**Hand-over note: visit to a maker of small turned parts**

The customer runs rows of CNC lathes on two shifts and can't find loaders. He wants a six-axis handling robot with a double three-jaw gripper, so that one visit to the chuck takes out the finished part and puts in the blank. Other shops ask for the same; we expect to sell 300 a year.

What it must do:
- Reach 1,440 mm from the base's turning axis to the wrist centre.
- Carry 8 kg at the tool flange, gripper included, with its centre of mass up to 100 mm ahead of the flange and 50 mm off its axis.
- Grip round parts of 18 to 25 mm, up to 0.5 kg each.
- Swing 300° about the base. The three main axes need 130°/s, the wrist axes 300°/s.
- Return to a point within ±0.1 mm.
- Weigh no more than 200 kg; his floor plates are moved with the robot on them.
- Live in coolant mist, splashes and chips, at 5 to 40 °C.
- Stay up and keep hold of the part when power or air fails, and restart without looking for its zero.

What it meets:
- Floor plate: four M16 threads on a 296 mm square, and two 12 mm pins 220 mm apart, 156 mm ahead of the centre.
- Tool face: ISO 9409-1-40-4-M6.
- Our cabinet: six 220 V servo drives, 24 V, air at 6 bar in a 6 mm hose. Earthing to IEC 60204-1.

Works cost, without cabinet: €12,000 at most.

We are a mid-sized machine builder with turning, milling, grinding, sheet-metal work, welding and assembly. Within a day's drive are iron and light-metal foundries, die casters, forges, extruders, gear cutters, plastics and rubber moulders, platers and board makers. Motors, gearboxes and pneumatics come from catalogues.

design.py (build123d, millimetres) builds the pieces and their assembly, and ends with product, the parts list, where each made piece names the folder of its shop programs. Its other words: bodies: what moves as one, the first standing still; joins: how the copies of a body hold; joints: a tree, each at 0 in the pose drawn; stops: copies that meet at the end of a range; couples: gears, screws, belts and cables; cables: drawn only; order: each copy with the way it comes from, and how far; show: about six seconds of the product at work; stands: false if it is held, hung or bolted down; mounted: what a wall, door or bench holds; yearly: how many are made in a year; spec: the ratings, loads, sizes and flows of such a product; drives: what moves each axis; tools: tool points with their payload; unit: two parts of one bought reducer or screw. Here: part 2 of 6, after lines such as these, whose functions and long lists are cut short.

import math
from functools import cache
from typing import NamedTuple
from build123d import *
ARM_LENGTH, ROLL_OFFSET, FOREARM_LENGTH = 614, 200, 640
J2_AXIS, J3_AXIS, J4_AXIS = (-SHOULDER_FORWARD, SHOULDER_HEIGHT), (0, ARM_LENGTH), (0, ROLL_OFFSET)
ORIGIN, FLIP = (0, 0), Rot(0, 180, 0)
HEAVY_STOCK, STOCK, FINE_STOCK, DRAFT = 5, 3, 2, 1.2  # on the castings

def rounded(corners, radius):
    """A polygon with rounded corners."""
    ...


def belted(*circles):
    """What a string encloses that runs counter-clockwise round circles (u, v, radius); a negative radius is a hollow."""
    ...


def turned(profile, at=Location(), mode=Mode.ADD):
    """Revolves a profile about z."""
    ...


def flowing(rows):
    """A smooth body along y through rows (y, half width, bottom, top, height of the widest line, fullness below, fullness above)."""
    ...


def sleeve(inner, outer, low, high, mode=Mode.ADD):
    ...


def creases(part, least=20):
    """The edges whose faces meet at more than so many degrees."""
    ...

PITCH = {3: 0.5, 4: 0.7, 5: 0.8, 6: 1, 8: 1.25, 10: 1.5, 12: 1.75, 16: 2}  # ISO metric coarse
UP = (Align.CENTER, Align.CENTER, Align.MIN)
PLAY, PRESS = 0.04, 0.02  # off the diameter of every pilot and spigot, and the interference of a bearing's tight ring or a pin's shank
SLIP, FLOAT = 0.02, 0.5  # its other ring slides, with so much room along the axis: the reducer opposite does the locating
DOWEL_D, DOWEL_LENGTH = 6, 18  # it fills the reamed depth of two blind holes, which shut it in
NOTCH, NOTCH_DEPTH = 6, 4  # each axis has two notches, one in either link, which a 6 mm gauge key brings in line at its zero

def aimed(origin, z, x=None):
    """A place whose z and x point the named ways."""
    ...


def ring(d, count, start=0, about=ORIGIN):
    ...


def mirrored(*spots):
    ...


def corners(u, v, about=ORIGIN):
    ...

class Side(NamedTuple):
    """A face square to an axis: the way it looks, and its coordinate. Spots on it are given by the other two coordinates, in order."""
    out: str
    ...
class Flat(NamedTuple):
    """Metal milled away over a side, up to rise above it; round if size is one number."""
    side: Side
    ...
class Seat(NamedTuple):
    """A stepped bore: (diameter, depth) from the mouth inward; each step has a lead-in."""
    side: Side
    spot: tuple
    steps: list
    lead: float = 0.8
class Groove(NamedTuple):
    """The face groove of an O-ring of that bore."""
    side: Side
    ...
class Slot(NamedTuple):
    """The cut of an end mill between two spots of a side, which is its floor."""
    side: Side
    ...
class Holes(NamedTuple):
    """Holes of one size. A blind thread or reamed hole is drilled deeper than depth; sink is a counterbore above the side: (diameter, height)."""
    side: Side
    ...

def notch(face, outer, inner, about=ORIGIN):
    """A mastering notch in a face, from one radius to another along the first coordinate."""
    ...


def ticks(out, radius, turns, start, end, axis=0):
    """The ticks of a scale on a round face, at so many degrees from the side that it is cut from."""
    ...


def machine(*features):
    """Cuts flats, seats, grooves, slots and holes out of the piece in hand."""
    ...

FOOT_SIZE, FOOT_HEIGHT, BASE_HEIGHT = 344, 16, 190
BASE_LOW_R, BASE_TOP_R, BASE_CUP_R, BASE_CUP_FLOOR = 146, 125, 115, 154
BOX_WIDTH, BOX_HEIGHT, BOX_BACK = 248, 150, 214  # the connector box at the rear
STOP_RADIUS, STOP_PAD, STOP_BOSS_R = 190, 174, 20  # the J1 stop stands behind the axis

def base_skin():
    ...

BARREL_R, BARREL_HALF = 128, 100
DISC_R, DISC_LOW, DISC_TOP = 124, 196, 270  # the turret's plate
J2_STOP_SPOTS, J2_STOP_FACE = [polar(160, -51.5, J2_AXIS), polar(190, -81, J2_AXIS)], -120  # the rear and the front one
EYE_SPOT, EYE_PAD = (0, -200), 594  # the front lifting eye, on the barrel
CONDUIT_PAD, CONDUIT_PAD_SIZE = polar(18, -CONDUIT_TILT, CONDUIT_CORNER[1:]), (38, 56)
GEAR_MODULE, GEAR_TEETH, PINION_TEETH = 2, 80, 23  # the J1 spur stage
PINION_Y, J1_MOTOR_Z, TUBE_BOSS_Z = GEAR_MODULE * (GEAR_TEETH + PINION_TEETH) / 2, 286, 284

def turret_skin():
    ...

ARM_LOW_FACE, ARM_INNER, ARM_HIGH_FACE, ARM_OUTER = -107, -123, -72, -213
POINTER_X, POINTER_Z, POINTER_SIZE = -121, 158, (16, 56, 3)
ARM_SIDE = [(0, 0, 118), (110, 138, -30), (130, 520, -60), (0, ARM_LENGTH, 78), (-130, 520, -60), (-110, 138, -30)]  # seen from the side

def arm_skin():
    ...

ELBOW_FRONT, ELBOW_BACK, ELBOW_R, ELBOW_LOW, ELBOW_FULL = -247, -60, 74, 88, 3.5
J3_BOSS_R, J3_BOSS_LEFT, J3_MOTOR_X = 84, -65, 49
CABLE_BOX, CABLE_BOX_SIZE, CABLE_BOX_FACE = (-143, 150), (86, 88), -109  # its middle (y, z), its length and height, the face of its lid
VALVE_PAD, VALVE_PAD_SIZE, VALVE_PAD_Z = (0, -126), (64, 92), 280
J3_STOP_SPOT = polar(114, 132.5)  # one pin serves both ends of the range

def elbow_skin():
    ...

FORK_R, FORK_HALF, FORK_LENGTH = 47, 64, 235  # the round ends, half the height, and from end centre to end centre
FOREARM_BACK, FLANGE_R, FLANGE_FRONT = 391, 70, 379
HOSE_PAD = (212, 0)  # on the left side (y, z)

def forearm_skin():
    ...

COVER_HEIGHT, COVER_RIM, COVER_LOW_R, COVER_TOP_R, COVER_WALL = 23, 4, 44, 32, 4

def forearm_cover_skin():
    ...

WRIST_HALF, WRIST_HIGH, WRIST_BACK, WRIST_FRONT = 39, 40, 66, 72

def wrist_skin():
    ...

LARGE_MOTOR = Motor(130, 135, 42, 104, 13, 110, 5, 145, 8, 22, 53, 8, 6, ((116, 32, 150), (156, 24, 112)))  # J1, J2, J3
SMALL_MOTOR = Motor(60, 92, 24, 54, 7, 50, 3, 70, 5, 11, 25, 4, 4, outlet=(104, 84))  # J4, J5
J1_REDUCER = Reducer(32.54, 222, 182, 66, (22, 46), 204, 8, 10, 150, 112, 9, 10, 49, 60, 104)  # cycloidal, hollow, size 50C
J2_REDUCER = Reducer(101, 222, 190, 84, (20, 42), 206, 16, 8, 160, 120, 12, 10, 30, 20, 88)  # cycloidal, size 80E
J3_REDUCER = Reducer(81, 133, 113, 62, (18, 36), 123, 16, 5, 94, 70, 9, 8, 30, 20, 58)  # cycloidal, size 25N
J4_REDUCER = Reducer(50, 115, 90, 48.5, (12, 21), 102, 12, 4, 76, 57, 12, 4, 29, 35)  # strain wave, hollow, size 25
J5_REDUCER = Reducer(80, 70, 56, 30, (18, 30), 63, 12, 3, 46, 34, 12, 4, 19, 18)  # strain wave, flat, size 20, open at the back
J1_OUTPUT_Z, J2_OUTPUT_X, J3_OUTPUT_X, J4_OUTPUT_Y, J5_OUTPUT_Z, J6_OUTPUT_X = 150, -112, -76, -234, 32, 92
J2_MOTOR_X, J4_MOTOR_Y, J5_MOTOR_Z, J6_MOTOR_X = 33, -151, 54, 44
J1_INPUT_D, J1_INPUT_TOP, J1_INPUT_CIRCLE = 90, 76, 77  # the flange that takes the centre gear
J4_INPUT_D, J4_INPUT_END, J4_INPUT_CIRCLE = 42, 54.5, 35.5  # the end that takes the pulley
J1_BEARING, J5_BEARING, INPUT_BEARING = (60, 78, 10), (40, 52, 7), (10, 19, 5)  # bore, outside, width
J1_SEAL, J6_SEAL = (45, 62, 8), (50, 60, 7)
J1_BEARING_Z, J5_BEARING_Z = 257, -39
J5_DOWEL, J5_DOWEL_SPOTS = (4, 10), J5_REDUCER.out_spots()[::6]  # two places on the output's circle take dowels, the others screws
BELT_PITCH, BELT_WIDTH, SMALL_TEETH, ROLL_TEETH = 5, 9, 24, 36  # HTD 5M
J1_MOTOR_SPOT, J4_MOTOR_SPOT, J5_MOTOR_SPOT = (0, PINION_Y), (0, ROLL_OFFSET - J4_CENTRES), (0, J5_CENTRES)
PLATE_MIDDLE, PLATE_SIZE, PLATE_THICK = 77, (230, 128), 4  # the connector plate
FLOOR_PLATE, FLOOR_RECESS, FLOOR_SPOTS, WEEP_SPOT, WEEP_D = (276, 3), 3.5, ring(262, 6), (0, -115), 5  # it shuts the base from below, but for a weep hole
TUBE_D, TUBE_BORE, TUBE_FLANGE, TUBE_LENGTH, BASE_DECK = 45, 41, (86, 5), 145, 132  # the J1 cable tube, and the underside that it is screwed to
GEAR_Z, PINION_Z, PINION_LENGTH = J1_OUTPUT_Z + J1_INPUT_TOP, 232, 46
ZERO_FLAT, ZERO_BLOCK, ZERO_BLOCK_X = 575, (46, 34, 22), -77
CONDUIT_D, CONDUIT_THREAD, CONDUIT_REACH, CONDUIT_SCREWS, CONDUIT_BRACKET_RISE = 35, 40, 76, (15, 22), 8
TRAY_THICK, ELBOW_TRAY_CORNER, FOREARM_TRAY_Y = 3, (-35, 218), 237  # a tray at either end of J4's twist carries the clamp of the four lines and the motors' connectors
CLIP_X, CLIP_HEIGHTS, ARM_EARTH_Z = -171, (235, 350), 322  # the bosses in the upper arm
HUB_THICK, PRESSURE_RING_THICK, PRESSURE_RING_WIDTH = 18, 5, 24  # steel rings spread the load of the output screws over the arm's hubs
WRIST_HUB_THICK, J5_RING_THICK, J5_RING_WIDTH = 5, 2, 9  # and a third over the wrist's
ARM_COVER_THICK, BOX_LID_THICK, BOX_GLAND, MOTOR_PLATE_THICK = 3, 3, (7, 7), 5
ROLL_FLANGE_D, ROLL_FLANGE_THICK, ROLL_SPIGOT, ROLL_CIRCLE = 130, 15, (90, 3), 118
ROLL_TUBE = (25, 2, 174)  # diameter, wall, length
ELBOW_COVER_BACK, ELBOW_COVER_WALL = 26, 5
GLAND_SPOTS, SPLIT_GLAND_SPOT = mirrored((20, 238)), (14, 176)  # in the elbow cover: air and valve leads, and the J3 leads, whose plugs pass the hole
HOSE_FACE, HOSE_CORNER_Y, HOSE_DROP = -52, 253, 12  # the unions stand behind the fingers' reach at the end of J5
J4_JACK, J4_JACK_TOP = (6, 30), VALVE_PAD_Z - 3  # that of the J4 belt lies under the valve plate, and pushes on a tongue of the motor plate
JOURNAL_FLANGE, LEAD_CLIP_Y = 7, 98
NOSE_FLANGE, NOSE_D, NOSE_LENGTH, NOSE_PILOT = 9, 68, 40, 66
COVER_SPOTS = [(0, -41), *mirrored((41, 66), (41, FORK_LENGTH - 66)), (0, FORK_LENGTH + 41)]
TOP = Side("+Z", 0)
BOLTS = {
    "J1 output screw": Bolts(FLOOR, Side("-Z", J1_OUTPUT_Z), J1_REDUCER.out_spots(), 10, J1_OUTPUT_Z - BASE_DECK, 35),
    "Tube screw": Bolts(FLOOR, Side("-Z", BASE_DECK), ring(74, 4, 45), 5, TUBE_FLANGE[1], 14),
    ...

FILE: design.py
PLUG_D, PLUG_PITCH, PLUG_SEAT = 10, 1, 16  # grease plugs DIN 908
# The stops of J1, J2 and J3 are soft steel pins in polyurethane rings, met 2 degrees past the range by a flat face of the link.
# A ring takes the drive's peak torque; in an overrun at full speed the pin bends before the castings yield, and is replaced
STOP_PIN, STOP_DEPTH, STOP_RING_BORE, STOP_RING_D, SMALL_STOP_RING_D = (20, 80), 40, 19.5, 42, 28
STOP_RIDGES_D, STOP_RIDGE_R, STOP_RIDGE_TURN, STOP_GROOVE_DEPTH = 20.3, 1, 11, 1.2  # ISO 8741: a ridge on either side of three grooves bites into the hole, and the grooves let its air out
FLOOR_SCREW, FLOOR_SCREW_HEAD = (3, 8), 6.72  # ISO 10642
GLAND_THREAD, GLAND_PITCH = 16, 1.5


def plug_port(side, spots, depth, sunk=0):
    return Holes(side, spots, PLUG_D, depth, pitch=PLUG_PITCH, sink=(PLUG_SEAT, sunk) if sunk else ())


def stop_holes(side, spots):
    return Holes(side, spots, STOP_PIN[0], STOP_DEPTH, False, reamed=True)


def dowel_hole(side, spot):
    return Holes(side, [spot], DOWEL_D, DOWEL_LENGTH / 2, False, reamed=True)


# ---------------------------------------------------------------- the castings: rooms with their core prints, and what is machined
def cored(profile, at=Location(), radius=4):
    """A round core with its corners eased."""
    with BuildPart() as core:
        with BuildSketch(Plane.XZ):
            Polygon(*profile, align=None)
            fillet([v for v in vertices() if v.X > 0.01], radius)
        revolve(axis=Axis.Z)
    return core.part.transform_shape(Matrix(at.wrapped.Transformation()))


TOOLING_D = 8  # the holes by which a casting is bolted down for milling
BASE_WALL, BOX_SOLE, BASE_WINDOW, ANCHOR_D, ANCHOR_SPOTS = 7, 9, (200, 94), 18, corners(148, 148)
DRAIN_Z, DRAIN_D, DRAIN_R = 141, 8, 36  # the J1 grease leaves under the reducer, by a hole in its carrier at this radius


@cache
def base_room():
    with BuildPart() as room:
        add(cored([(0, -33), (120, -33), (124, -STOCK), (124, 10), (BASE_LOW_R - BASE_WALL - 2, 18), (BASE_TOP_R - BASE_WALL + 5, BASE_CUP_FLOOR - 10),
                   (86, BASE_CUP_FLOOR - 10), (72, BASE_DECK - STOCK), (0, BASE_DECK - STOCK)]))
        with BuildPart(mode=Mode.PRIVATE) as box:
            with Locations((0, BOX_BACK - 17, BOX_SOLE)):
                Box(BOX_WIDTH - 2 * BASE_WALL - 8, 170, BOX_HEIGHT - BOX_SOLE - BASE_WALL - 1, align=(Align.CENTER, Align.MAX, Align.MIN))
            fillet(box.edges(), 6)
            with Locations((0, 0, BASE_DECK - 6)):
                Cylinder(92, 30, align=UP, mode=Mode.SUBTRACT)
            with Locations((0, STOP_RADIUS, PLATE_MIDDLE + BASE_WINDOW[1] / 2 + 1)):  # the foot of the stop's boss
                Cone(STOP_BOSS_R - 4, STOP_BOSS_R, 20, align=UP, mode=Mode.SUBTRACT)
        add(box.part)
        with BuildSketch(Plane.YZ):  # the rib round the grease drain
            with Locations((0, DRAIN_Z + 8)):
                SlotCenterToCenter(16, 17, rotation=90)
        extrude(amount=BASE_LOW_R, mode=Mode.SUBTRACT)
        with BuildSketch(Plane.XZ.offset(-BOX_BACK + 25)):
            with Locations((0, PLATE_MIDDLE)):
                RectangleRounded(*BASE_WINDOW, 6)
        extrude(amount=-55)
    return room.part


BASE_FOOT = Flat(Side("-Z", 0), (0, 25), (FOOT_SIZE + 10, FOOT_SIZE + 60), STOCK + 1)
BASE_UNDERSIDE = Flat(Side("-Z", BASE_DECK), ORIGIN, 164, STOCK + 1)
BASE_TUBE_GROOVE = Groove(BASE_UNDERSIDE.side, ORIGIN, 55)
BASE_SEAT = Seat(Side("+Z", BASE_CUP_FLOOR), ORIGIN, [(J1_REDUCER.out_d, BASE_CUP_FLOOR - J1_OUTPUT_Z), (TUBE_D, BASE_CUP_FLOOR - BASE_DECK + 1)])
BASE_GROOVE = Groove(Side("+Z", J1_OUTPUT_Z), ORIGIN, 85)
BASE_PLUG = Holes(Side("+X", BASE_TOP_R + 4), [(0, DRAIN_Z)], PLUG_D, 11, False, PLUG_PITCH, sink=(PLUG_SEAT, 3))
BASE_DRAINS = [Holes(BASE_GROOVE.side, [(DRAIN_R, 0)], DRAIN_D, J1_OUTPUT_Z - DRAIN_Z, False), Holes(BASE_PLUG.side, BASE_PLUG.spots, DRAIN_D, BASE_PLUG.side.level - DRAIN_R - 1, False)]
BASE_NOTCH = notch(Side("+Z", BASE_HEIGHT), BASE_TOP_R + 5, BASE_CUP_R)
GUTTER_BORE, GUTTER_DEPTH, SCUPPER_D = 188, 3, 10  # what runs into the cup gathers 5 below the reducer's seal and leaves by three holes in the wall
BASE_GUTTER = Flat(Side("+Z", BASE_CUP_FLOOR - GUTTER_DEPTH), ORIGIN, 2 * BASE_CUP_R - 2, 2 * GUTTER_DEPTH)
BASE_SCUPPERS = [Holes(Side(out, 0).raised(BASE_TOP_R + 5), [(0, BASE_GUTTER.side.level + SCUPPER_D / 2 - 0.5)], SCUPPER_D, 22, False) for out in ("-X", "+X", "-Y")]
SCUPPER_LEAD = 2  # their countersinks break the edge all round on the sloping wall
BASE_LOCATORS = Holes(Side("+Z", FOOT_HEIGHT), mirrored((110, -156)), 12, FOOT_HEIGHT, reamed=True)  # two 12 H7 holes for the pins of the mounting plate
BASE_DOWEL = dowel_hole(BASE_GROOVE.side, J1_REDUCER.dowel_spot())
BASE_ANCHORS = Holes(Side("+Z", FOOT_HEIGHT - FINE_STOCK), ANCHOR_SPOTS, ANCHOR_D, FOOT_HEIGHT - FINE_STOCK, sink=(32, 3))
BASE_TOOLING = Holes(Side("+Z", FOOT_HEIGHT), corners(158, 105), TOOLING_D, FOOT_HEIGHT)
BASE_STOP = Flat(Side("+Z", STOP_PAD), (0, STOP_RADIUS), 2 * STOP_BOSS_R + 6, STOCK + 1)
BASE_STOP_HOLE = stop_holes(BASE_STOP.side, [BASE_STOP.spot])
BASE_RECESS = Flat(Side("-Z", FLOOR_RECESS), ORIGIN, FLOOR_PLATE[0] + 2, FLOOR_RECESS)
BASE_FLOOR_THREADS = Holes(BASE_RECESS.side, FLOOR_SPOTS, FLOOR_SCREW[0], 12, pitch=PITCH[FLOOR_SCREW[0]])
BASE_WEEP = Slot(Side("-Z", 2), (0, -FOOT_SIZE / 2 - 6), (0, 2 - FLOOR_PLATE[0] / 2), 8, 2)  # lets out what runs through the floor plate's weep hole
BASE_BACK = Flat(Side("+Y", BOX_BACK), (0, PLATE_MIDDLE - 2), (BOX_WIDTH + 10, BOX_HEIGHT + 16), 8)
BASE_RELIEF = Flat(BASE_BACK.side.raised(-2), (0, PLATE_MIDDLE), (BASE_WINDOW[0] + 12, BASE_WINDOW[1] + 6), 2, 10)  # round the cast window, for the tips of the sockets' screws


@cache
def make_base():
    with BuildPart() as base:
        add(base_skin())
        add(base_room(), mode=Mode.SUBTRACT)
        machine(BASE_FOOT, BASE_UNDERSIDE, BASE_TUBE_GROOVE, BOLTS["J1 output screw"].clear(), BOLTS["Tube screw"].tapped())
        machine(BASE_RECESS, BASE_WEEP, BASE_FLOOR_THREADS, BOLTS["Base earth screw"].tapped())
        machine(BASE_SEAT, BASE_GROOVE, BASE_DOWEL, BASE_NOTCH, BASE_ANCHORS, BASE_LOCATORS, BASE_TOOLING, BASE_STOP, BASE_STOP_HOLE)
        machine(BASE_BACK, BASE_RELIEF, BOLTS["Plate screw"].tapped(), BASE_PLUG, *BASE_DRAINS)
        sleeve(GUTTER_BORE / 2, BASE_GUTTER.size / 2, BASE_GUTTER.side.level, BASE_GUTTER.side.level + BASE_GUTTER.rise, Mode.SUBTRACT)
        machine(*BASE_SCUPPERS, *[Seat(h.side, h.spots[0], [(h.d, 2 * SCUPPER_LEAD)], SCUPPER_LEAD) for h in BASE_SCUPPERS])
    return base.part


BARREL_WALL, GEAR_ROOM_R, GEAR_ROOM_TOP = 9, 87, 255
PEDESTAL_WINDOW = [(-98, 272), (-72, 272), (-72, 385), (-138, 385), (-138, 312)]


@cache
def turret_rooms():
    """The gear chamber, the barrel's inside and the window through the pedestal."""
    with BuildPart() as chamber:
        add(cored([(0, 154), (GEAR_ROOM_R, 166), (GEAR_ROOM_R, GEAR_ROOM_TOP), (20, GEAR_ROOM_TOP), (20, 306), (0, 310)]))
        add(cored([(0, 219), (31, 219), (31, 262), (50, 270), (50, 310), (0, 318)], Pos(*J1_MOTOR_SPOT)))
    inner, seat = BARREL_R - BARREL_WALL, J2_OUTPUT_X + J2_REDUCER.flange[1]
    barrel = cored([(0, -135), (105, -135), (108, seat - STOCK), (91, seat - STOCK), (91, -44), (inner - 1, -44), (inner - 1, -28), (70, 9), (51, 9), (51, J2_MOTOR_X + STOCK),
                    (86, J2_MOTOR_X + STOCK), (88, 9), (inner, -14), (inner, 92), (inner - 3, 135), (0, 135)], aimed((0, *J2_AXIS), "+X"), 3)
    with BuildPart() as window:
        with BuildSketch(Plane.YZ):
            Polygon(*PEDESTAL_WINDOW, align=None)
            with Locations(J2_AXIS):
                Circle(BARREL_R + 1, mode=Mode.SUBTRACT)
            fillet(vertices(), 5)
        extrude(amount=BARREL_HALF + 30, taper=0.6, both=True)
    return chamber.part, barrel, window.part


TURRET_UNDERSIDE = Flat(Side("-Z", DISC_LOW), (0, -30), (2 * DISC_R + 10, 370), 8)
TURRET_J1_NOTCH = notch(TURRET_UNDERSIDE.side, DISC_R + 5, BASE_CUP_R + 2)
TURRET_J1_SEAT = Seat(TURRET_UNDERSIDE.side, ORIGIN, [(J1_REDUCER.body, 25)], 1)
TURRET_BEARING_FACE = Flat(Side("-Z", J1_BEARING_Z), ORIGIN, 92, 4)
TURRET_BEARING_SEAT = Seat(TURRET_BEARING_FACE.side, ORIGIN, [(J1_BEARING[1] + SLIP, J1_BEARING[2] + FLOAT), (73, J1_BEARING[2] + 2), (J1_SEAL[1], J1_BEARING[2] + 2 + J1_SEAL[2] + 1), (50, 28)], 0.5)
TURRET_J1_FACE = Flat(Side("+Z", J1_MOTOR_Z), J1_MOTOR_SPOT, (150, 150), 5)
TURRET_J1_PILOT = Seat(TURRET_J1_FACE.side, J1_MOTOR_SPOT, [(LARGE_MOTOR.pilot, 8)])
TURRET_J1_GROOVE = Groove(TURRET_J1_FACE.side, J1_MOTOR_SPOT, 116)
# The robot is lifted on three slings, with the upper arm 15 degrees forward and the forearm folded down: its centre of mass then lies between the eyes, below the front one.
# The rear eyes stand 30 from the J1 motor's seat, and sweep a radius of 27 as they are screwed home.
TURRET_EYE_PAD = Flat(Side("+Z", EYE_PAD), EYE_SPOT, 54, STOCK + 1)
TURRET_EYES = [Holes(Side("+Z", DISC_TOP - 4), mirrored((99, 46)), 12, 24, False, PITCH[12], sink=(32, 5)), Holes(TURRET_EYE_PAD.side, [EYE_SPOT], 12, 24, False, PITCH[12])]
TURRET_TOOLING = Holes(Side("+Z", DISC_TOP), mirrored((107, 19), (79, 72)), TOOLING_D, DISC_TOP - DISC_LOW)  # they are plugged afterwards
TURRET_TOP = Flat(Side("+Z", ZERO_FLAT), (-66, J2_AXIS[0]), (90, 80), 5, 10)
TURRET_J2_PLUG = plug_port(TURRET_TOP.side, [(-36, J2_AXIS[0])], 8)
TURRET_LEFT = Flat(Side("-X", -BARREL_HALF), J2_AXIS, 2 * BARREL_R + 10, STOCK + 1)
TURRET_J2_NOTCH = notch(TURRET_LEFT.side, BARREL_R + 5, J2_REDUCER.od / 2, J2_AXIS)
TURRET_STOPS = [Flat(Side("-X", J2_STOP_FACE), spot, 2 * STOP_BOSS_R + 4, STOCK + 1) for spot in J2_STOP_SPOTS]
TURRET_STOP_HOLES = stop_holes(TURRET_STOPS[0].side, J2_STOP_SPOTS)
TURRET_CONDUIT_PAD = Flat(BOLTS["Conduit bracket screw"].side, CONDUIT_PAD, 66, STOCK + 1)
TURRET_J2_SEAT = Seat(TURRET_LEFT.side, J2_AXIS, [(J2_REDUCER.od + 2, BARREL_HALF + J2_OUTPUT_X + J2_REDUCER.flange[1]), (J2_REDUCER.body, 58)], 1)
TURRET_SEAL_THREADS = BOLTS["Harness seal screw"].tapped()
TURRET_J1_PLUGS = [Holes(Side(out, x), [(0, 238)], PLUG_D, 11, False, PLUG_PITCH, sink=(PLUG_SEAT, 3)) for out, x in (("-X", 2 - DISC_R), ("+X", DISC_R - 2))]
TURRET_GREASE_WAYS = [Holes(plug.side, plug.spots, 6, DISC_R - GEAR_ROOM_R) for plug in TURRET_J1_PLUGS]
TURRET_J2_FACE = Flat(Side("+X", J2_MOTOR_X), J2_AXIS, 184, STOCK + 1)
TURRET_J2_PILOT = Seat(TURRET_J2_FACE.side, J2_AXIS, [(LARGE_MOTOR.pilot, 26)])
TURRET_J2_GROOVE = Groove(TURRET_J2_FACE.side, J2_AXIS, 116)


@cache
def make_turret():
    with BuildPart() as turret:
        add(turret_skin())
        add(turret_rooms(), mode=Mode.SUBTRACT)
        machine(TURRET_UNDERSIDE, TURRET_J1_SEAT, TURRET_BEARING_FACE, TURRET_BEARING_SEAT, BOLTS["J1 case screw"].tapped(), TURRET_J1_NOTCH)
        machine(TURRET_J1_FACE, TURRET_J1_PILOT, TURRET_J1_GROOVE, BOLTS["J1 motor screw"].tapped(), TURRET_TOOLING, TURRET_TOP, TURRET_J2_PLUG, BOLTS["Zero block screw"].tapped())
        machine(TURRET_EYE_PAD, *TURRET_EYES, *TURRET_STOPS, TURRET_STOP_HOLES, TURRET_J2_NOTCH, TURRET_CONDUIT_PAD)
        machine(TURRET_LEFT, TURRET_J2_SEAT, BOLTS["J2 case screw"].tapped(), BOLTS["Conduit bracket screw"].tapped(), *TURRET_J1_PLUGS, *TURRET_GREASE_WAYS)
        machine(TURRET_J2_FACE, TURRET_J2_PILOT, TURRET_J2_GROOVE, BOLTS["J2 motor screw"].tapped())
        machine(TURRET_SEAL_THREADS, BOLTS["Turret clip screw"].tapped(), BOLTS["Turret earth screw"].tapped())
    return turret.part


# Between the dishes of its two hubs the upper arm is a closed box, with a trough for the conduit under the cover
ARM_WALL, ARM_RIM_WALL, ARM_DISH_ENDS = 7, 10, (84, 560)
ARM_DISHES = [[(-133, -150), (-133, ARM_DISH_ENDS[0]), (-248, ARM_DISH_ENDS[0]), (-190, -30), (-190, -150)],
              [(-97, ARM_DISH_ENDS[1]), (-97, 725), (-145, 725), (-145, 625), (-185, ARM_DISH_ENDS[1])]]
ARM_HOLLOW = [(-124, 94), (-132, 130), (-132, 447), (-109, 510), (-81, 550), (-135, 550), (-206, 436), (-206, 140), (-187, 94)]
TROUGH_FLOOR, TROUGH_SIDES, CORE_HOLE, CORE_HOLE_HEIGHTS = -169, (-26, 42), 34, (170, 290, 410)
STOP_WALL, STOP_WALL_Z = 22, 170  # the front wall is thicker where it meets its stop


def trough(wider):
    with BuildSketch(Plane.XY.offset(ARM_DISH_ENDS[0] - 20)) as section:
        with Locations((TROUGH_FLOOR + wider, sum(TROUGH_SIDES) / 2)):
            RectangleRounded(80, TROUGH_SIDES[1] - TROUGH_SIDES[0] + 2 * wider, 6 + wider, align=(Align.MAX, Align.CENTER))
    return section.sketch


@cache
def arm_room():
    with BuildPart() as hollow:
        extrude(Plane.XZ * rounded(ARM_HOLLOW, 8), amount=125, taper=DRAFT, both=True)
        extrude(Plane.YZ.offset(-260) * belted(*[(u, v, r - ARM_WALL) for u, v, r in ARM_SIDE]), amount=200, dir=(1, 0, 0), mode=Mode.INTERSECT)
        fillet(creases(hollow.part), 4)
        extrude(trough(ARM_WALL), amount=ARM_LENGTH, dir=(0, 0, 1), mode=Mode.SUBTRACT)
        with BuildSketch(Plane.YZ.offset(ARM_INNER)):
            with Locations((-120 - STOP_WALL / 2, STOP_WALL_Z)):
                Circle(52 + STOP_WALL)
        extrude(amount=TROUGH_FLOOR - ARM_INNER, mode=Mode.SUBTRACT)
        with BuildSketch(Plane.YZ.offset(ARM_OUTER)):  # bosses of the cover's screws
            with Locations(*BOLTS["Arm cover screw"].spots):
                Circle(9)
        extrude(amount=24, mode=Mode.SUBTRACT)
    with BuildPart() as room:
        for dish in ARM_DISHES:
            extrude(Plane.XZ * rounded(dish, 8), amount=125, taper=DRAFT, both=True)
        extrude(Plane.YZ.offset(-260) * belted(*[(u, v, r - ARM_RIM_WALL) for u, v, r in ARM_SIDE]), amount=200, dir=(1, 0, 0), mode=Mode.INTERSECT)
        fillet(creases(room.part), 5)
        extrude(trough(0), amount=ARM_DISH_ENDS[1] - ARM_DISH_ENDS[0] + 40, dir=(0, 0, 1))
        add(hollow.part)
        with BuildSketch(Plane.YZ.offset(TROUGH_FLOOR - 1)):  # the holes by which the core of the box is held and shaken out
            with Locations(*[(sum(TROUGH_SIDES) / 2, z) for z in CORE_HOLE_HEIGHTS]):
                Circle(CORE_HOLE / 2)
        extrude(amount=ARM_WALL + 2)
        with BuildSketch(Plane.YZ.offset(CLIP_X - FINE_STOCK)):  # bosses of the conduit's clips and the earth screw
            with Locations(*BOLTS["Clip screw"].spots, *BOLTS["Arm earth screw"].spots):
                Circle(9)
        extrude(amount=23, mode=Mode.SUBTRACT)
    return room.part


ARM_LOW_HUB = Flat(Side("+X", ARM_LOW_FACE), ORIGIN, 290, 6)
ARM_HIGH_HUB = Flat(Side("+X", ARM_HIGH_FACE), J3_AXIS, 200, 5)
ARM_SEATS = [Seat(ARM_LOW_HUB.side, ORIGIN, [(J2_REDUCER.out_d, ARM_LOW_FACE - J2_OUTPUT_X)]), Seat(ARM_HIGH_HUB.side, J3_AXIS, [(J3_REDUCER.out_d, ARM_HIGH_FACE - J3_OUTPUT_X)])]
ARM_GROOVES = [Groove(Side("+X", J2_OUTPUT_X), ORIGIN, 41), Groove(Side("+X", J3_OUTPUT_X), J3_AXIS, 41)]
ARM_DOWELS = [dowel_hole(groove.side, unit.dowel_spot(groove.spot)) for groove, unit in zip(ARM_GROOVES, (J2_REDUCER, J3_REDUCER))]
ARM_NOTCHES = [notch(hub.side, rim + 5, rim - 12, hub.spot) for hub, rim in ((ARM_LOW_HUB, ARM_SIDE[0][2]), (ARM_HIGH_HUB, ARM_SIDE[3][2]))]
ARM_POINTER_PAD = Flat(Side("+X", POINTER_X), (0, POINTER_Z), (36, 64), 14, 8)
ARM_RIM = Flat(Side("-X", ARM_OUTER), (0, 282), (190, 350), 6)
ARM_CLIP_SEATS, ARM_EARTH_SEAT = (BOLTS[name].tapped()._replace(sink=(20, FINE_STOCK + 1)) for name in ("Clip screw", "Arm earth screw"))
ARM_TOOLING = [Holes(ARM_LOW_HUB.side, ring(186, 4, 45), TOOLING_D, 30), Holes(ARM_HIGH_HUB.side, ring(116, 2, 0, J3_AXIS), TOOLING_D, 30)]
ARM_LANDS = [Flat(groove.side._replace(out="-X").raised(HUB_THICK), groove.spot, unit.out_circle + PRESSURE_RING_WIDTH + 2, 5) for groove, unit in zip(ARM_GROOVES, (J2_REDUCER, J3_REDUCER))]
ARM_OUTPUT_HOLES = [BOLTS[f"{axis} output screw"].clear(side=land.side)._replace(depth=HUB_THICK) for axis, land in zip(("J2", "J3"), ARM_LANDS)]
ARM_PLUGS = [plug_port(land.side, [land.spot], HUB_THICK) for land in ARM_LANDS]


@cache
def make_upper_arm():
    with BuildPart() as arm:
        add(arm_skin())
        add(arm_room(), mode=Mode.SUBTRACT)
        machine(ARM_LOW_HUB, ARM_HIGH_HUB, *ARM_SEATS, *ARM_GROOVES, *ARM_DOWELS, *ARM_NOTCHES, *ARM_TOOLING, ARM_POINTER_PAD, BOLTS["Pointer screw"].tapped(through=14))
        machine(ARM_RIM, BOLTS["Arm cover screw"].tapped(), ARM_CLIP_SEATS, ARM_EARTH_SEAT, *ARM_LANDS, *ARM_OUTPUT_HOLES, *ARM_PLUGS)
    return arm.part


ELBOW_WALL, ELBOW_BULKHEAD, BOX_FLOOR, BOX_WALL = 8, -188, -75, 8
BOX_WINDOW, BOX_WINDOW_SIZE = (-132, 150), (46, 62)  # from the cable box into the housing
BELT_WINDOW, BELT_WINDOW_SIZE = (-152, 170), (50, 18)  # through it the J4 belt is seen and its tension gauged

@cache
def elbow_rooms():
    """The inside of the roll housing with the cable box, and the J3 grease chamber."""
    inner, seat = ELBOW_R - ELBOW_WALL, J4_OUTPUT_Y + J4_REDUCER.flange[1]
    rows = [(y, inner, low, ROLL_OFFSET + inner, ROLL_OFFSET, full, 2) for y, low, full in [
        (ELBOW_BULKHEAD, 104, 3), (-160, 98, 3.4), (-132, 97, ELBOW_FULL), (-104, 97, ELBOW_FULL), (-76, 97, ELBOW_FULL), (-48, 97, ELBOW_FULL)]]
    with BuildPart() as housing:
        add(flowing(rows))
        add(cored([(0, -284), (63, -274), (63, seat - STOCK), (41, seat - STOCK), (41, ELBOW_BULKHEAD + 10), (0, ELBOW_BULKHEAD + 10)], aimed((0, 0, ROLL_OFFSET), "+Y"), 3))
        with BuildSketch(Plane.XZ.offset(-J4_MOTOR_Y + MOTOR_PLATE_THICK + 1)):  # shelves for the motor plate
            with Locations(*mirrored((55, J4_MOTOR_SPOT[1] - 2))):
                RectangleRounded(50, 62, 8)
        extrude(amount=12, mode=Mode.SUBTRACT)
        with BuildSketch(Plane.XZ.offset(-J4_MOTOR_Y + MOTOR_PLATE_THICK + 2)):
            with Locations(*BOLTS["J4 plate screw"].spots):
                Circle(7.5)
        extrude(amount=-2 - FINE_STOCK, mode=Mode.SUBTRACT)
        with BuildSketch(Plane.XZ.offset(-ELBOW_BACK - STOCK)):  # bosses of the cover's screws, and the pad of the tray
            with Locations(*BOLTS["Elbow cover screw"].spots):
                Circle(7)
            with Locations((BOLTS["Elbow tray screw"].spots[0][0] + 7, ELBOW_TRAY_CORNER[1])):
                RectangleRounded(36, 26, 6, align=(Align.MAX, Align.CENTER))
        extrude(amount=24, mode=Mode.SUBTRACT)
        with BuildSketch(Plane.YZ.offset(BOX_FLOOR)):
            with Locations(CABLE_BOX):
                RectangleRounded(CABLE_BOX_SIZE[0] - 2 * BOX_WALL + 2, CABLE_BOX_SIZE[1] - 2 * BOX_WALL + 2, 22)
        extrude(amount=-60, taper=DRAFT)
        with BuildSketch(Plane.YZ.offset(BOX_FLOOR - 3)):
            with Locations(BOX_WINDOW):
                RectangleRounded(*BOX_WINDOW_SIZE, 20)
            with Locations(BELT_WINDOW):
                SlotOverall(*BELT_WINDOW_SIZE)
        extrude(amount=30)
    seat = J3_OUTPUT_X + J3_REDUCER.flange[1]
    chamber = cored([(0, -95), (62, -95), (64, seat - STOCK), (53, seat - STOCK), (53, -18), (75, -14), (75, 18), (51, 25), (51, 50), (49, 80), (0, 80)], aimed((0, 0, 0), "+X"), 3)
    return housing.part, chamber


ELBOW_LEFT = Flat(Side("-X", J3_BOSS_LEFT), ORIGIN, 2 * J3_BOSS_R + 6, STOCK + 1)
ELBOW_STOP = Flat(ELBOW_LEFT.side, (J3_STOP_SPOT[0] + 8, J3_STOP_SPOT[1] - 9), 68, STOCK + 1)
ELBOW_STOP_HOLE = stop_holes(ELBOW_STOP.side, [J3_STOP_SPOT])
ELBOW_J3_NOTCH = notch(ELBOW_LEFT.side, J3_BOSS_R + 5, J3_REDUCER.od / 2)
ELBOW_J3_SEAT = Seat(ELBOW_LEFT.side, ORIGIN, [(J3_REDUCER.od + 2, J3_OUTPUT_X + J3_REDUCER.flange[1] - J3_BOSS_LEFT), (J3_REDUCER.body, 55)])
ELBOW_BOX = Flat(Side("-X", CABLE_BOX_FACE), CABLE_BOX, (100, 100), STOCK + 1)
ELBOW_RIGHT = Flat(Side("+X", J3_MOTOR_X), ORIGIN, 2 * J3_BOSS_R + 6, STOCK + 1)
ELBOW_J3_PILOT = Seat(ELBOW_RIGHT.side, ORIGIN, [(LARGE_MOTOR.pilot, 27)])
ELBOW_J3_GROOVE = Groove(ELBOW_RIGHT.side, ORIGIN, 116)
ELBOW_NOSE = Flat(Side("-Y", ELBOW_FRONT), J4_AXIS, 2 * ELBOW_R + 10, HEAVY_STOCK + 1)
ELBOW_J4_SEAT = Seat(ELBOW_NOSE.side, J4_AXIS, [(ROLL_FLANGE_D + 4, J4_OUTPUT_Y + J4_REDUCER.flange[1] - ELBOW_FRONT), (J4_REDUCER.body, ELBOW_BULKHEAD - ELBOW_FRONT + 1)])
ELBOW_J4_NOTCH = Slot(ELBOW_NOSE.side.raised(-NOTCH_DEPTH), (0, ROLL_OFFSET + ELBOW_R + 5), (0, ROLL_OFFSET + ROLL_FLANGE_D / 2))
ELBOW_TICKS = ticks("+Z", ELBOW_R, range(-24, 25, 6), ELBOW_FRONT + 7, ELBOW_FRONT + 14, ROLL_OFFSET)
ELBOW_REAR = Flat(Side("+Y", ELBOW_BACK), (0, 184), (170, 196), 2 * HEAVY_STOCK)
ELBOW_SHELVES = BOLTS["J4 plate screw"].tapped(through=13)._replace(sink=(18, FINE_STOCK + 1))
ELBOW_PLUG = plug_port(Side("+Y", J3_BOSS_R - 1), [(3, 0)], 9, 3)
ELBOW_TOOLING = Holes(Side("+X", 8), [(-128, 74), (-109, 74), (-106, 44)], TOOLING_D, 16)
ELBOW_TOP = Flat(Side("+Z", VALVE_PAD_Z), VALVE_PAD, (80, 100), STOCK + 1)
ELBOW_JACK = Holes(ELBOW_TOP.side, [(0, J4_MOTOR_Y - MOTOR_PLATE_THICK / 2)], J4_JACK[0], 15, pitch=PITCH[J4_JACK[0]])


@cache
def make_elbow_housing():
    with BuildPart() as elbow:
        add(elbow_skin())
        add(elbow_rooms(), mode=Mode.SUBTRACT)
        machine(ELBOW_LEFT, ELBOW_STOP, ELBOW_J3_SEAT, BOLTS["J3 case screw"].tapped(), ELBOW_STOP_HOLE, ELBOW_J3_NOTCH, ELBOW_BOX, BOLTS["Box lid screw"].tapped())
        machine(ELBOW_TOOLING, ELBOW_RIGHT, ELBOW_J3_PILOT, ELBOW_J3_GROOVE, BOLTS["J3 motor screw"].tapped())
        machine(ELBOW_NOSE, ELBOW_J4_SEAT, BOLTS["J4 case screw"].tapped(), ELBOW_J4_NOTCH)
        machine(ELBOW_REAR, BOLTS["Elbow cover screw"].tapped(), BOLTS["Elbow tray screw"].tapped(), ELBOW_SHELVES, ELBOW_PLUG)
        machine(ELBOW_TOP, BOLTS["Valve plate screw"].tapped(through=18), ELBOW_JACK, *ELBOW_TICKS)
    return elbow.part


FLUTE_TURNS = (270, 180, 0, 130, 50)


def elbow_cover_form(inset, first, last, edge):
    """The cover's outside, or its inside, which is inset from it; it closes in toward the back, at the end by so much edge."""
    shares = [math.sin(k * math.pi / 20) / math.sin(0.4 * math.pi) for k in range(9)]
    stations = [(first + (last - first) * share, inset + (last - first) * share / 30 + edge * share ** 10) for share in shares]
    return flowing([(y, ELBOW_R - less, ELBOW_LOW + less, ROLL_OFFSET + ELBOW_R - less, ROLL_OFFSET, ELBOW_FULL, 2) for y, less in stations])


@cache
def elbow_cover_skin():
    screws = BOLTS["Elbow cover screw"]
    with BuildPart() as cover:
        add(elbow_cover_form(0, ELBOW_BACK - HEAVY_STOCK, ELBOW_COVER_BACK, 9))
        for (x, z), turn in zip(screws.spots, FLUTE_TURNS):  # flutes down to the screws, open to the outside
            for rise, width in ((1.5, 15), (86, 21)):
                with BuildSketch(Plane.XZ.offset(-screws.side.level - screws.grip - rise)):
                    with Locations(Pos(x, z) * Rot(0, 0, turn) * Pos(10, 0)):
                        SlotCenterToCenter(20, width)
            loft(ruled=True, mode=Mode.SUBTRACT)
    return cover.part


@cache
def elbow_cover_room():
    screws = BOLTS["Elbow cover screw"]
    with BuildPart() as room:
        add(elbow_cover_form(ELBOW_COVER_WALL, ELBOW_BACK - HEAVY_STOCK - 2, ELBOW_COVER_BACK - 7, 6))
        with Locations(*[screws.side.raised(-HEAVY_STOCK - 3).at(spot) for spot in screws.spots]):
            Cone(10.5, 15, 100, align=UP, mode=Mode.SUBTRACT)
        with Locations((0, ELBOW_BACK, J4_MOTOR_SPOT[1])):  # room for the J4 motor to slide
            Box(SMALL_MOTOR.side - 20, 13, SMALL_MOTOR.side + 7)
    return room.part


ELBOW_COVER_RIM = Flat(Side("-Y", ELBOW_BACK), ELBOW_REAR.spot, ELBOW_REAR.size, HEAVY_STOCK + 1)
ELBOW_COVER_GLANDS = Holes(Side("+Y", ELBOW_COVER_BACK - 1), GLAND_SPOTS, GLAND_THREAD, 6, pitch=GLAND_PITCH, sink=(24, 2))
ELBOW_COVER_PORT = Holes(ELBOW_COVER_GLANDS.side, [SPLIT_GLAND_SPOT], CONDUIT_THREAD + 0.5, ELBOW_COVER_GLANDS.depth, sink=(56, 2))


@cache
def make_elbow_cover():
    with BuildPart() as cover:
        add(elbow_cover_skin())
        add(elbow_cover_room(), mode=Mode.SUBTRACT)
        machine(ELBOW_COVER_RIM, BOLTS["Elbow cover screw"].clear(3), ELBOW_COVER_GLANDS, ELBOW_COVER_PORT)
    return cover.part


FORK_GAP, FORK_ROOT, FOREARM_WALL, FOREARM_FLOOR, NECK_BORE = 42, 96, 10, 8, 58  # half the gap, and its end behind the wrist centre
MOTOR_WINDOW, CABLE_WINDOW = (194, 68, 84), (190, 68, 150)  # in the top and the bottom: y, width, length
TRAY_LUG = 12


@cache
def forearm_rooms():
    """The inside with its windows and the neck's bore, and the gap of the fork."""
    with BuildPart() as room:
        with BuildSketch(Plane.XY.offset(FOREARM_FLOOR - FORK_HALF)):
            with Locations((0, FORK_LENGTH)):
                Circle(FORK_R - FOREARM_WALL)
                Rectangle(2 * (FORK_R - FOREARM_WALL), FORK_LENGTH - FORK_ROOT - 8, align=(Align.CENTER, Align.MAX))
            fillet(vertices().group_by(Axis.Y)[0], 10)
        extrude(amount=FORK_HALF - FOREARM_FLOOR + J5_MOTOR_Z - 10)
        fillet(room.edges().filter_by(Plane.XY), 3)
        for (y, width, length), side, corner in ((MOTOR_WINDOW, 1, 6), (CABLE_WINDOW, -1, 30)):
            with BuildSketch(Plane.XY.offset(side * 40)):
                with Locations((0, y)):
                    RectangleRounded(width + 1, length + 1, corner)
            extrude(amount=side * 48, taper=DRAFT)
        with BuildSketch(Plane.XY.offset(-FORK_HALF - FINE_STOCK)):  # two lugs in the bottom window for the tray's rear screws
            with Locations(*[(x + math.copysign(6, x), y) for x, y in BOLTS["Forearm tray screw"].spots[2:]]):
                SlotCenterToCenter(12, 12)
        extrude(amount=FINE_STOCK + TRAY_LUG, mode=Mode.SUBTRACT)
        add(cored([(0, FORK_LENGTH), (NECK_BORE / 2, FORK_LENGTH), (NECK_BORE / 2, FOREARM_BACK + 28), (0, FOREARM_BACK + 33)], aimed((0, 0, 0), "+Y")))
    with BuildPart() as gap:
        with BuildSketch():
            with Locations((0, FORK_ROOT + 1)):
                RectangleRounded(2 * FORK_R + 40, FORK_ROOT + FORK_R + 20, 8, align=(Align.CENTER, Align.MAX))
        extrude(amount=FORK_GAP, taper=DRAFT, both=True)
        fillet([e for e in gap.edges().filter_by(Plane.XY) if abs(e.center().Z) > 1], 6)
    return room.part, gap.part


FOREARM_FACES = [Flat(Side(out, z), (0, 119), (110, 336), FINE_STOCK + 1) for out, z in (("+Z", FORK_HALF), ("-Z", -FORK_HALF))]
FOREARM_SEATS = [Seat(f.side, ORIGIN, [(J5_REDUCER.od + 2, FORK_HALF - J5_OUTPUT_Z - J5_REDUCER.flange[0]), (J5_REDUCER.body, FORK_HALF - FORK_GAP + 1)], 0.5) for f in FOREARM_FACES]
FOREARM_RECESS = Flat(Side("+Z", J5_MOTOR_Z), (0, 188), (66, 156), FORK_HALF - J5_MOTOR_Z, 20)
FOREARM_REAR = Flat(Side("+Y", FOREARM_BACK), ORIGIN, 2 * FLANGE_R + 10, 5)
FOREARM_PILOT = Seat(FOREARM_REAR.side, ORIGIN, [(ROLL_SPIGOT[0], ROLL_SPIGOT[1] + 1)])
FOREARM_DOWEL = dowel_hole(FOREARM_REAR.side, (ROLL_CIRCLE / 2 - 4, 0))
FOREARM_NOTCHES = [notch(FOREARM_REAR.side, -FLANGE_R - 5, 5 - FLANGE_R), Slot(Side("-Z", 1 - FORK_GAP), (FORK_R + 5, 0), (FORK_R - 3, 0), rise=FORK_HALF - FORK_GAP + 2)]
FOREARM_HOLES = BOLTS["Forearm screw"].clear(side=FOREARM_REAR.side)
FOREARM_HOSE_PAD = Flat(Side("-X", HOSE_FACE), HOSE_PAD, (56, 36), 4)
FOREARM_TRAY_THREADS = BOLTS["Forearm tray screw"].tapped(through=TRAY_LUG)
SCREW_LAND_D, SCREW_LAND_WIDTH, SCREW_LAND_CIRCLE, SCREW_LAND_TURNS = 50, 4, 154, (31, 28)  # the lands under the flange's screws, between the ribs


@cache
def make_forearm():
    with BuildPart() as forearm:
        add(forearm_skin())
        add(forearm_rooms(), mode=Mode.SUBTRACT)
        machine(*FOREARM_FACES, *FOREARM_SEATS, FOREARM_RECESS, BOLTS["J5 plate screw"].tapped(through=10), BOLTS["Tension block screw"].tapped())
        machine(*[BOLTS[name].tapped(through=8) for name in ("J5 case screw", "Journal screw")], BOLTS["Top cover screw"].tapped(), BOLTS["Bottom cover screw"].tapped())
        machine(FOREARM_REAR, FOREARM_PILOT, FOREARM_DOWEL, FOREARM_HOLES, FOREARM_HOSE_PAD, BOLTS["Hose bracket screw"].tapped(), *FOREARM_NOTCHES)
        machine(BOLTS["Lead clip screw"].tapped(), FOREARM_TRAY_THREADS)
        with BuildSketch(Plane.XZ.offset(-FLANGE_FRONT)):
            for quarter in range(4):
                SlotArc(CenterArc(ORIGIN, SCREW_LAND_CIRCLE / 2, 90 * quarter + SCREW_LAND_TURNS[0], SCREW_LAND_TURNS[1], mode=Mode.PRIVATE), SCREW_LAND_D)
        extrude(amount=SCREW_LAND_WIDTH, mode=Mode.SUBTRACT)
    return forearm.part


@cache
def forearm_cover_room():
    with BuildPart() as room:
        for z, r in ((-FINE_STOCK - 12, FORK_R - 11), (-FINE_STOCK, FORK_R - 10.5), (COVER_RIM + 3, FORK_R - 11.5), (COVER_HEIGHT - COVER_WALL, COVER_TOP_R - 3)):
            with BuildSketch(Plane.XY.offset(z)):
                SlotCenterToCenter(FORK_LENGTH, 2 * r, rotation=90)
        loft(ruled=True)
        fillet(room.faces().sort_by(Axis.Z)[-1].edges(), 4)
    return room.part


COVER_FACE = Flat(Side("-Z", 0), ORIGIN, (110, 340), FINE_STOCK + 1)
COVER_HOLES = BOLTS["Top cover screw"].clear(12, TOP.raised(BOLTS["Top cover screw"].grip), [(x, y - FORK_LENGTH / 2) for x, y in COVER_SPOTS])


@cache
def make_forearm_cover():
    with BuildPart() as cover:
        add(forearm_cover_skin())
        add(forearm_cover_room(), mode=Mode.SUBTRACT)
        machine(COVER_FACE, COVER_HOLES)
    return cover.part


WRIST_WALL, WRIST_ROOF, WRIST_FLOOR, WRIST_BORE_END = 7, 24, -28, 38


@cache
def wrist_room():
    with BuildPart() as room:
        with BuildSketch(Plane.XY.offset(WRIST_FLOOR)):
            with Locations((WRIST_BORE_END + 6, 0)):
                Rectangle(3 * WRIST_BACK, 2 * (WRIST_HALF - WRIST_WALL), align=(Align.MAX, Align.CENTER))
            Circle(WRIST_BACK - 6, mode=Mode.INTERSECT)
            fillet(vertices(), 4)
        extrude(amount=WRIST_ROOF - WRIST_FLOOR)
        fillet(room.edges().filter_by(Plane.XY), 3)
        add(cored([(0, WRIST_BORE_END), (NOSE_PILOT / 2 - 2.5, WRIST_BORE_END), (NOSE_PILOT / 2 - 2.5, WRIST_FRONT + 24), (0, WRIST_FRONT + 29)], aimed((0, 0, 0), "+X"), 3))
        turned([(0, WRIST_FLOOR + 2), (21, WRIST_FLOOR + 2), (19.5, -WRIST_HIGH - 18), (0, -WRIST_HIGH - 18)])
    return room.part


WRIST_FACE = Flat(Side("+X", WRIST_FRONT), ORIGIN, (90, 90), 4)
WRIST_BORE = Seat(WRIST_FACE.side, ORIGIN, [(NOSE_PILOT, WRIST_FRONT - WRIST_BORE_END)], 0.5)
WRIST_J5_SEAT = Seat(Side("+Z", WRIST_HIGH), ORIGIN, [(J5_REDUCER.body + 2, WRIST_HIGH - J5_OUTPUT_Z - 4), (J5_REDUCER.out_d, WRIST_HIGH - J5_OUTPUT_Z)], 0.5)
WRIST_RELIEF = Flat(Side("+Z", J5_OUTPUT_Z - 1), ORIGIN, 15, 2)  # the input bearing rests on its outer ring only
WRIST_NOTCH = Slot(Side("-Z", NOTCH_DEPTH - WRIST_HIGH), (0, WRIST_HALF + 5), (0, WRIST_HALF - 6))
WRIST_HOLES = BOLTS["J5 output screw"].clear(side=Side("+Z", J5_OUTPUT_Z))._replace(depth=WRIST_HUB_THICK)
WRIST_DOWELS = Holes(WRIST_HOLES.side, J5_DOWEL_SPOTS, J5_DOWEL[0], WRIST_HUB_THICK, reamed=True)
GUIDE_FLANGE, GUIDE_Z = (49, 1.5), -29.5  # the lead guide's flange, and the shoulder that it lies on
WRIST_BEARING_SEAT = Seat(Side("-Z", -WRIST_HIGH), ORIGIN, [(J5_BEARING[1] - PRESS, WRIST_HIGH + J5_BEARING_Z + J5_BEARING[2]), (GUIDE_FLANGE[0], WRIST_HIGH + GUIDE_Z), (46, WRIST_HIGH + WRIST_FLOOR + 1)], 0.4)
WRIST_SCREW_LAND = Flat(BOLTS["J5 output screw"].side.raised(WRIST_HUB_THICK), ORIGIN, J5_REDUCER.out_circle + J5_RING_WIDTH + 1, 4)


@cache
def make_wrist_body():
    with BuildPart() as wrist:
        add(wrist_skin())
        add(wrist_room(), mode=Mode.SUBTRACT)
        machine(WRIST_FACE, WRIST_BORE, BOLTS["Nose screw"].tapped(), WRIST_J5_SEAT, WRIST_RELIEF, WRIST_HOLES, WRIST_DOWELS, WRIST_BEARING_SEAT, WRIST_SCREW_LAND, WRIST_NOTCH)
    return wrist.part


# ---------------------------------------------------------------- turned pieces
def spigot(d):
    return (d - PLAY) / 2


def journal(bearing):
    return (bearing[0] + PRESS) / 2


TUBE_PROFILE = [(TUBE_BORE / 2, -TUBE_FLANGE[1], 0.5), (TUBE_FLANGE[0] / 2, -TUBE_FLANGE[1], 0.5), (TUBE_FLANGE[0] / 2, 0, 0.5), (spigot(TUBE_D), 0),
                (spigot(TUBE_D), TUBE_LENGTH, 1), (TUBE_BORE / 2, TUBE_LENGTH, 0.5)]
TUBE_HOLES = BOLTS["Tube screw"].clear(side=Side("-Z", -TUBE_FLANGE[1]))


@cache
def make_cable_tube():
    with BuildPart() as tube:
        turned(TUBE_PROFILE)
        machine(TUBE_HOLES)
    return tube.part


LINER_BORE, LINER_FLANGE, LINER_MOUTHS = 37.5, (47, 2.5), (1.2, 3)  # the radii of its lower and upper mouth
LINER_SEAT, LINER_TIGHT, LINER_PLAY, LINER_END = 20, 0.1, 0.2, -TUBE_LENGTH - TUBE_FLANGE[1] - 4  # it is pressed in under its flange, and stands 4 out of the tube below
LINER_PROFILE = [(LINER_BORE / 2, LINER_END), ((TUBE_BORE - LINER_PLAY) / 2, LINER_END, 0.3), ((TUBE_BORE - LINER_PLAY) / 2, -LINER_SEAT - 2), ((TUBE_BORE + LINER_TIGHT) / 2, -LINER_SEAT),
                 ((TUBE_BORE + LINER_TIGHT) / 2, 0), (LINER_FLANGE[0] / 2, 0), (LINER_FLANGE[0] / 2, LINER_FLANGE[1], 0.5), (LINER_BORE / 2, LINER_FLANGE[1])]


@cache
def make_tube_liner():  # keeps the twisting harness off the steel over the tube's whole length
    with BuildPart() as liner:
        turned(LINER_PROFILE)
        for end, radius in zip((0, -1), LINER_MOUTHS):
            fillet(liner.faces().sort_by(Axis.Z)[end].inner_wires().edges(), radius)
    return liner.part


PRESSURE_ANGLE, BACKLASH, GEAR_FACE, PINION_FACE = 20, 0.08, (8, 24), (0, 20)
GEAR_BORE, GEAR_HUB, GEAR_RECESS, GEAR_SHOULDER, GEAR_SEAT = 50, 100, 3, 66, J1_BEARING_Z - GEAR_Z
PINION_HUB, KEYWAY_DEPTH, KEY_PROUD = 38, 2.8, 0.4  # a key stands out of its shaft by that share of its size


def tip_radius(teeth):
    return GEAR_MODULE * (teeth + 2) / 2


def cut_teeth(teeth, low, high):
    """Involute teeth; the middle of the first lies on +x."""
    pitch_r, angle = GEAR_MODULE * teeth / 2, math.radians(PRESSURE_ANGLE)
    base_r, root_r, past_r = pitch_r * math.cos(angle), pitch_r - 1.25 * GEAR_MODULE, tip_radius(teeth) + 0.2

    def flank(r, side, wider=0):
        roll = math.acos(min(1, base_r / r))
        half = (math.pi * GEAR_MODULE / 2 - BACKLASH) / (2 * pitch_r) + math.tan(angle) - angle - math.tan(roll) + roll + wider / r
        turn = math.pi / teeth + side * (math.pi / teeth - half)
        return r * math.cos(turn), r * math.sin(turn)

    with BuildSketch(mode=Mode.PRIVATE) as gap:
        with BuildLine():
            for side in (-1, 1):
                ThreePointArc(flank(root_r, side, 0.6), flank(root_r + 0.25, side, 0.18), flank(root_r + 1, side))
                Spline(*[flank(root_r + 1 + (past_r - root_r - 1) * k / 4, side) for k in range(5)])
            Line(flank(root_r, -1, 0.6), flank(root_r, 1, 0.6))
            Line(flank(past_r, -1), flank(past_r, 1))
        make_face()
    with BuildSketch(Plane.XY.offset(low)) as gaps:
        with PolarLocations(0, teeth):
            add(gap.sketch)
    extrude(gaps.sketch, amount=high - low, dir=(0, 0, 1), mode=Mode.SUBTRACT)


GEAR_PROFILE = [(GEAR_BORE / 2, 0, 0.5), (J1_INPUT_D / 2, 0), (J1_INPUT_D / 2, -GEAR_RECESS, 0.5), (GEAR_HUB / 2, -GEAR_RECESS, 0.5), (GEAR_HUB / 2, GEAR_FACE[0], 1.5),
                *[(tip_radius(GEAR_TEETH), z) for z in GEAR_FACE], (GEAR_SHOULDER / 2, GEAR_FACE[1], 0.5), (GEAR_SHOULDER / 2, GEAR_SEAT, 0.3), (journal(J1_BEARING), GEAR_SEAT),
                (journal(J1_BEARING), GEAR_SEAT + J1_BEARING[2], 0.5), (GEAR_BORE / 2, GEAR_SEAT + J1_BEARING[2], 0.5)]
GEAR_HOLES = [BOLTS["Gear screw"].clear(6, TOP.raised(BOLTS["Gear screw"].grip)), Holes(TOP.raised(GEAR_FACE[1]), ring(122, 6, 30), 16, GEAR_FACE[1] - GEAR_FACE[0])]


@cache
def make_centre_gear():
    with BuildPart() as gear:
        turned(GEAR_PROFILE)
        machine(*GEAR_HOLES)
        cut_teeth(GEAR_TEETH, *GEAR_FACE)
    return gear.part


PINION_PROFILE = [(LARGE_MOTOR.shaft / 2, 0, 0.5), *[(tip_radius(PINION_TEETH), z) for z in PINION_FACE], (PINION_HUB / 2, PINION_FACE[1], 1),
                  (PINION_HUB / 2, PINION_LENGTH, 1), (LARGE_MOTOR.shaft / 2, PINION_LENGTH, 0.5)]


def keyway(shaft, key, low, high):
    with Locations((0, 0, low)):
        Box(shaft / 2 + KEYWAY_DEPTH * key / LARGE_MOTOR.key, key, high - low, align=(Align.MIN, Align.CENTER, Align.MIN), mode=Mode.SUBTRACT)


@cache
def make_pinion():
    with BuildPart() as pinion:
        turned(PINION_PROFILE)
        keyway(LARGE_MOTOR.shaft, LARGE_MOTOR.key, 0, PINION_LENGTH)
        cut_teeth(PINION_TEETH, *PINION_FACE)
    return pinion.part


RECESS, ROLL_TUBE_END = 3, 12  # the depth that an output flange goes in; where the roll tube stops
ROLL_TOP = ROLL_FLANGE_THICK + ROLL_SPIGOT[1]
ROLL_FLANGE_PROFILE = [(ROLL_TUBE[0] / 2 + 0.05, 0, 0.5), (J4_REDUCER.out_d / 2, 0), (J4_REDUCER.out_d / 2, -RECESS, 0.5), (ROLL_FLANGE_D / 2, -RECESS, 0.5),
                       (ROLL_FLANGE_D / 2, ROLL_FLANGE_THICK, 0.5), (spigot(ROLL_SPIGOT[0]), ROLL_FLANGE_THICK), (spigot(ROLL_SPIGOT[0]), ROLL_TOP, 0.5),
                       (ROLL_TUBE[0] / 2 - ROLL_TUBE[1], ROLL_TOP, 2), (ROLL_TUBE[0] / 2 - ROLL_TUBE[1], ROLL_TUBE_END), (ROLL_TUBE[0] / 2 + 0.05, ROLL_TUBE_END)]
ROLL_FLANGE_HOLES = [BOLTS["J4 output screw"].clear(ROLL_TOP - BOLTS["J4 output screw"].grip), BOLTS["Forearm screw"].tapped(ROLL_FLANGE_THICK + RECESS, TOP.raised(ROLL_FLANGE_THICK)),
                     dowel_hole(TOP.raised(ROLL_FLANGE_THICK), FOREARM_DOWEL.spots[0])]


@cache
def make_roll_flange():
    with BuildPart() as flange:
        turned(ROLL_FLANGE_PROFILE)
        machine(*ROLL_FLANGE_HOLES)
    return flange.part


@cache
def make_roll_tube():
    with BuildPart() as tube:
        sleeve(ROLL_TUBE[0] / 2 - ROLL_TUBE[1], ROLL_TUBE[0] / 2, 0, ROLL_TUBE[2])
    return tube.part


BELT_LAND, BELT_BACK = 0.57, 1.17  # HTD 5M: land and back from the pitch line
GROOVE_R, GROOVE_DEPTH, GROOVE_FLARE, TOOTH_TIP_R = 1.6, 2.16, 6, 0.5  # and the pulleys' grooves
ROLL_PULLEY_HUB, ROLL_PULLEY_WELL, ROLL_PULLEY_FACE, ROLL_PULLEY_LEAD = 48, 43, (3, 17.5), 2.5  # it has no flange, and a cone at its end leads the belt on


def pulley_radius(teeth):
    return teeth * BELT_PITCH / (2 * math.pi) - BELT_LAND


@cache
def pulley_outline(teeth):
    """Round-bottomed grooves with flared flanks and rounded tips; the first lies on +x."""
    middle = pulley_radius(teeth) - GROOVE_DEPTH + GROOVE_R
    groove = belted((middle, 0, GROOVE_R), (middle + 2, 0, GROOVE_R + 2 * math.sin(math.radians(GROOVE_FLARE))))
    with BuildSketch() as outline:
        Circle(pulley_radius(teeth))
        with PolarLocations(0, teeth):
            add(groove, mode=Mode.SUBTRACT)
        fillet([v for v in vertices() if math.hypot(v.X, v.Y) > pulley_radius(teeth) - 0.001], TOOTH_TIP_R)
    return outline.sketch


def roll_pulley_profile(radius, lead=0.3):
    return [(J4_REDUCER.bore / 2, 0, 0.5), (J4_INPUT_D / 2, 0), (J4_INPUT_D / 2, -RECESS, 0.5), (ROLL_PULLEY_HUB / 2, -RECESS, 0.5), (ROLL_PULLEY_HUB / 2, ROLL_PULLEY_FACE[0]),
            (radius, ROLL_PULLEY_FACE[0]), (radius, ROLL_PULLEY_FACE[1], lead), (ROLL_PULLEY_WELL / 2, ROLL_PULLEY_FACE[1], 0.5),
            (ROLL_PULLEY_WELL / 2, ROLL_PULLEY_HOLES.side.level), (J4_REDUCER.bore / 2, ROLL_PULLEY_HOLES.side.level)]


ROLL_PULLEY_HOLES = BOLTS["Roll pulley screw"].clear()


@cache
def make_roll_pulley():
    with BuildPart() as pulley:
        turned(roll_pulley_profile(pulley_radius(ROLL_TEETH) + 1, ROLL_PULLEY_LEAD + 1))
        extrude(pulley_outline(ROLL_TEETH), amount=ROLL_PULLEY_FACE[1], both=True, mode=Mode.INTERSECT)
        machine(ROLL_PULLEY_HOLES)
    return pulley.part


JOURNAL_Z, JOURNAL_BORE, JOURNAL_SHOULDER, JOURNAL_PILOT = BOLTS["Journal screw"].side.level, 30, 44, 7
JOURNAL_SEAT, JOURNAL_R = J5_BEARING_Z - JOURNAL_Z, (J5_BEARING[0] - SLIP) / 2
JOURNAL_PROFILE = [(JOURNAL_BORE / 2, -JOURNAL_FLANGE, 2), (J5_REDUCER.od / 2, -JOURNAL_FLANGE, 0.3), (J5_REDUCER.od / 2, 0, 0.3), (spigot(J5_REDUCER.body), 0),
                   (spigot(J5_REDUCER.body), JOURNAL_PILOT, 0.5), (JOURNAL_SHOULDER / 2, JOURNAL_PILOT), (JOURNAL_SHOULDER / 2, JOURNAL_SEAT - FLOAT), (JOURNAL_R, JOURNAL_SEAT - FLOAT),
                   (JOURNAL_R, JOURNAL_SEAT + J5_BEARING[2], 0.5), (JOURNAL_BORE / 2, JOURNAL_SEAT + J5_BEARING[2], 2)]
JOURNAL_HOLES = BOLTS["Journal screw"].clear(side=Side("-Z", -JOURNAL_FLANGE))


@cache
def make_journal():
    with BuildPart() as journal:
        turned(JOURNAL_PROFILE)
        machine(JOURNAL_HOLES)
    return journal.part


GUIDE_D, GUIDE_BORE, GUIDE_LIP, GUIDE_DEPTH, GUIDE_LENGTH, GUIDE_INSERT = 26, 22, 18, 20, 21.5, (24, 10)
GUIDE_PROFILE = [(GUIDE_LIP / 2, -GUIDE_LENGTH, 0.5), (GUIDE_D / 2, -GUIDE_LENGTH, 0.5), (GUIDE_D / 2, -GUIDE_FLANGE[1]), (spigot(GUIDE_FLANGE[0]), -GUIDE_FLANGE[1]), (spigot(GUIDE_FLANGE[0]), 0, 0.3),
                 (GUIDE_BORE / 2, 0, 1), (GUIDE_BORE / 2, -GUIDE_DEPTH), (GUIDE_LIP / 2, -GUIDE_DEPTH)]


@cache
def make_lead_guide():  # turns with the wrist inside the journal; its rubber grips the J6 leads on the axis, so that they lie still from there to the motor
    with BuildPart() as guide:
        turned(GUIDE_PROFILE)
    return guide.part
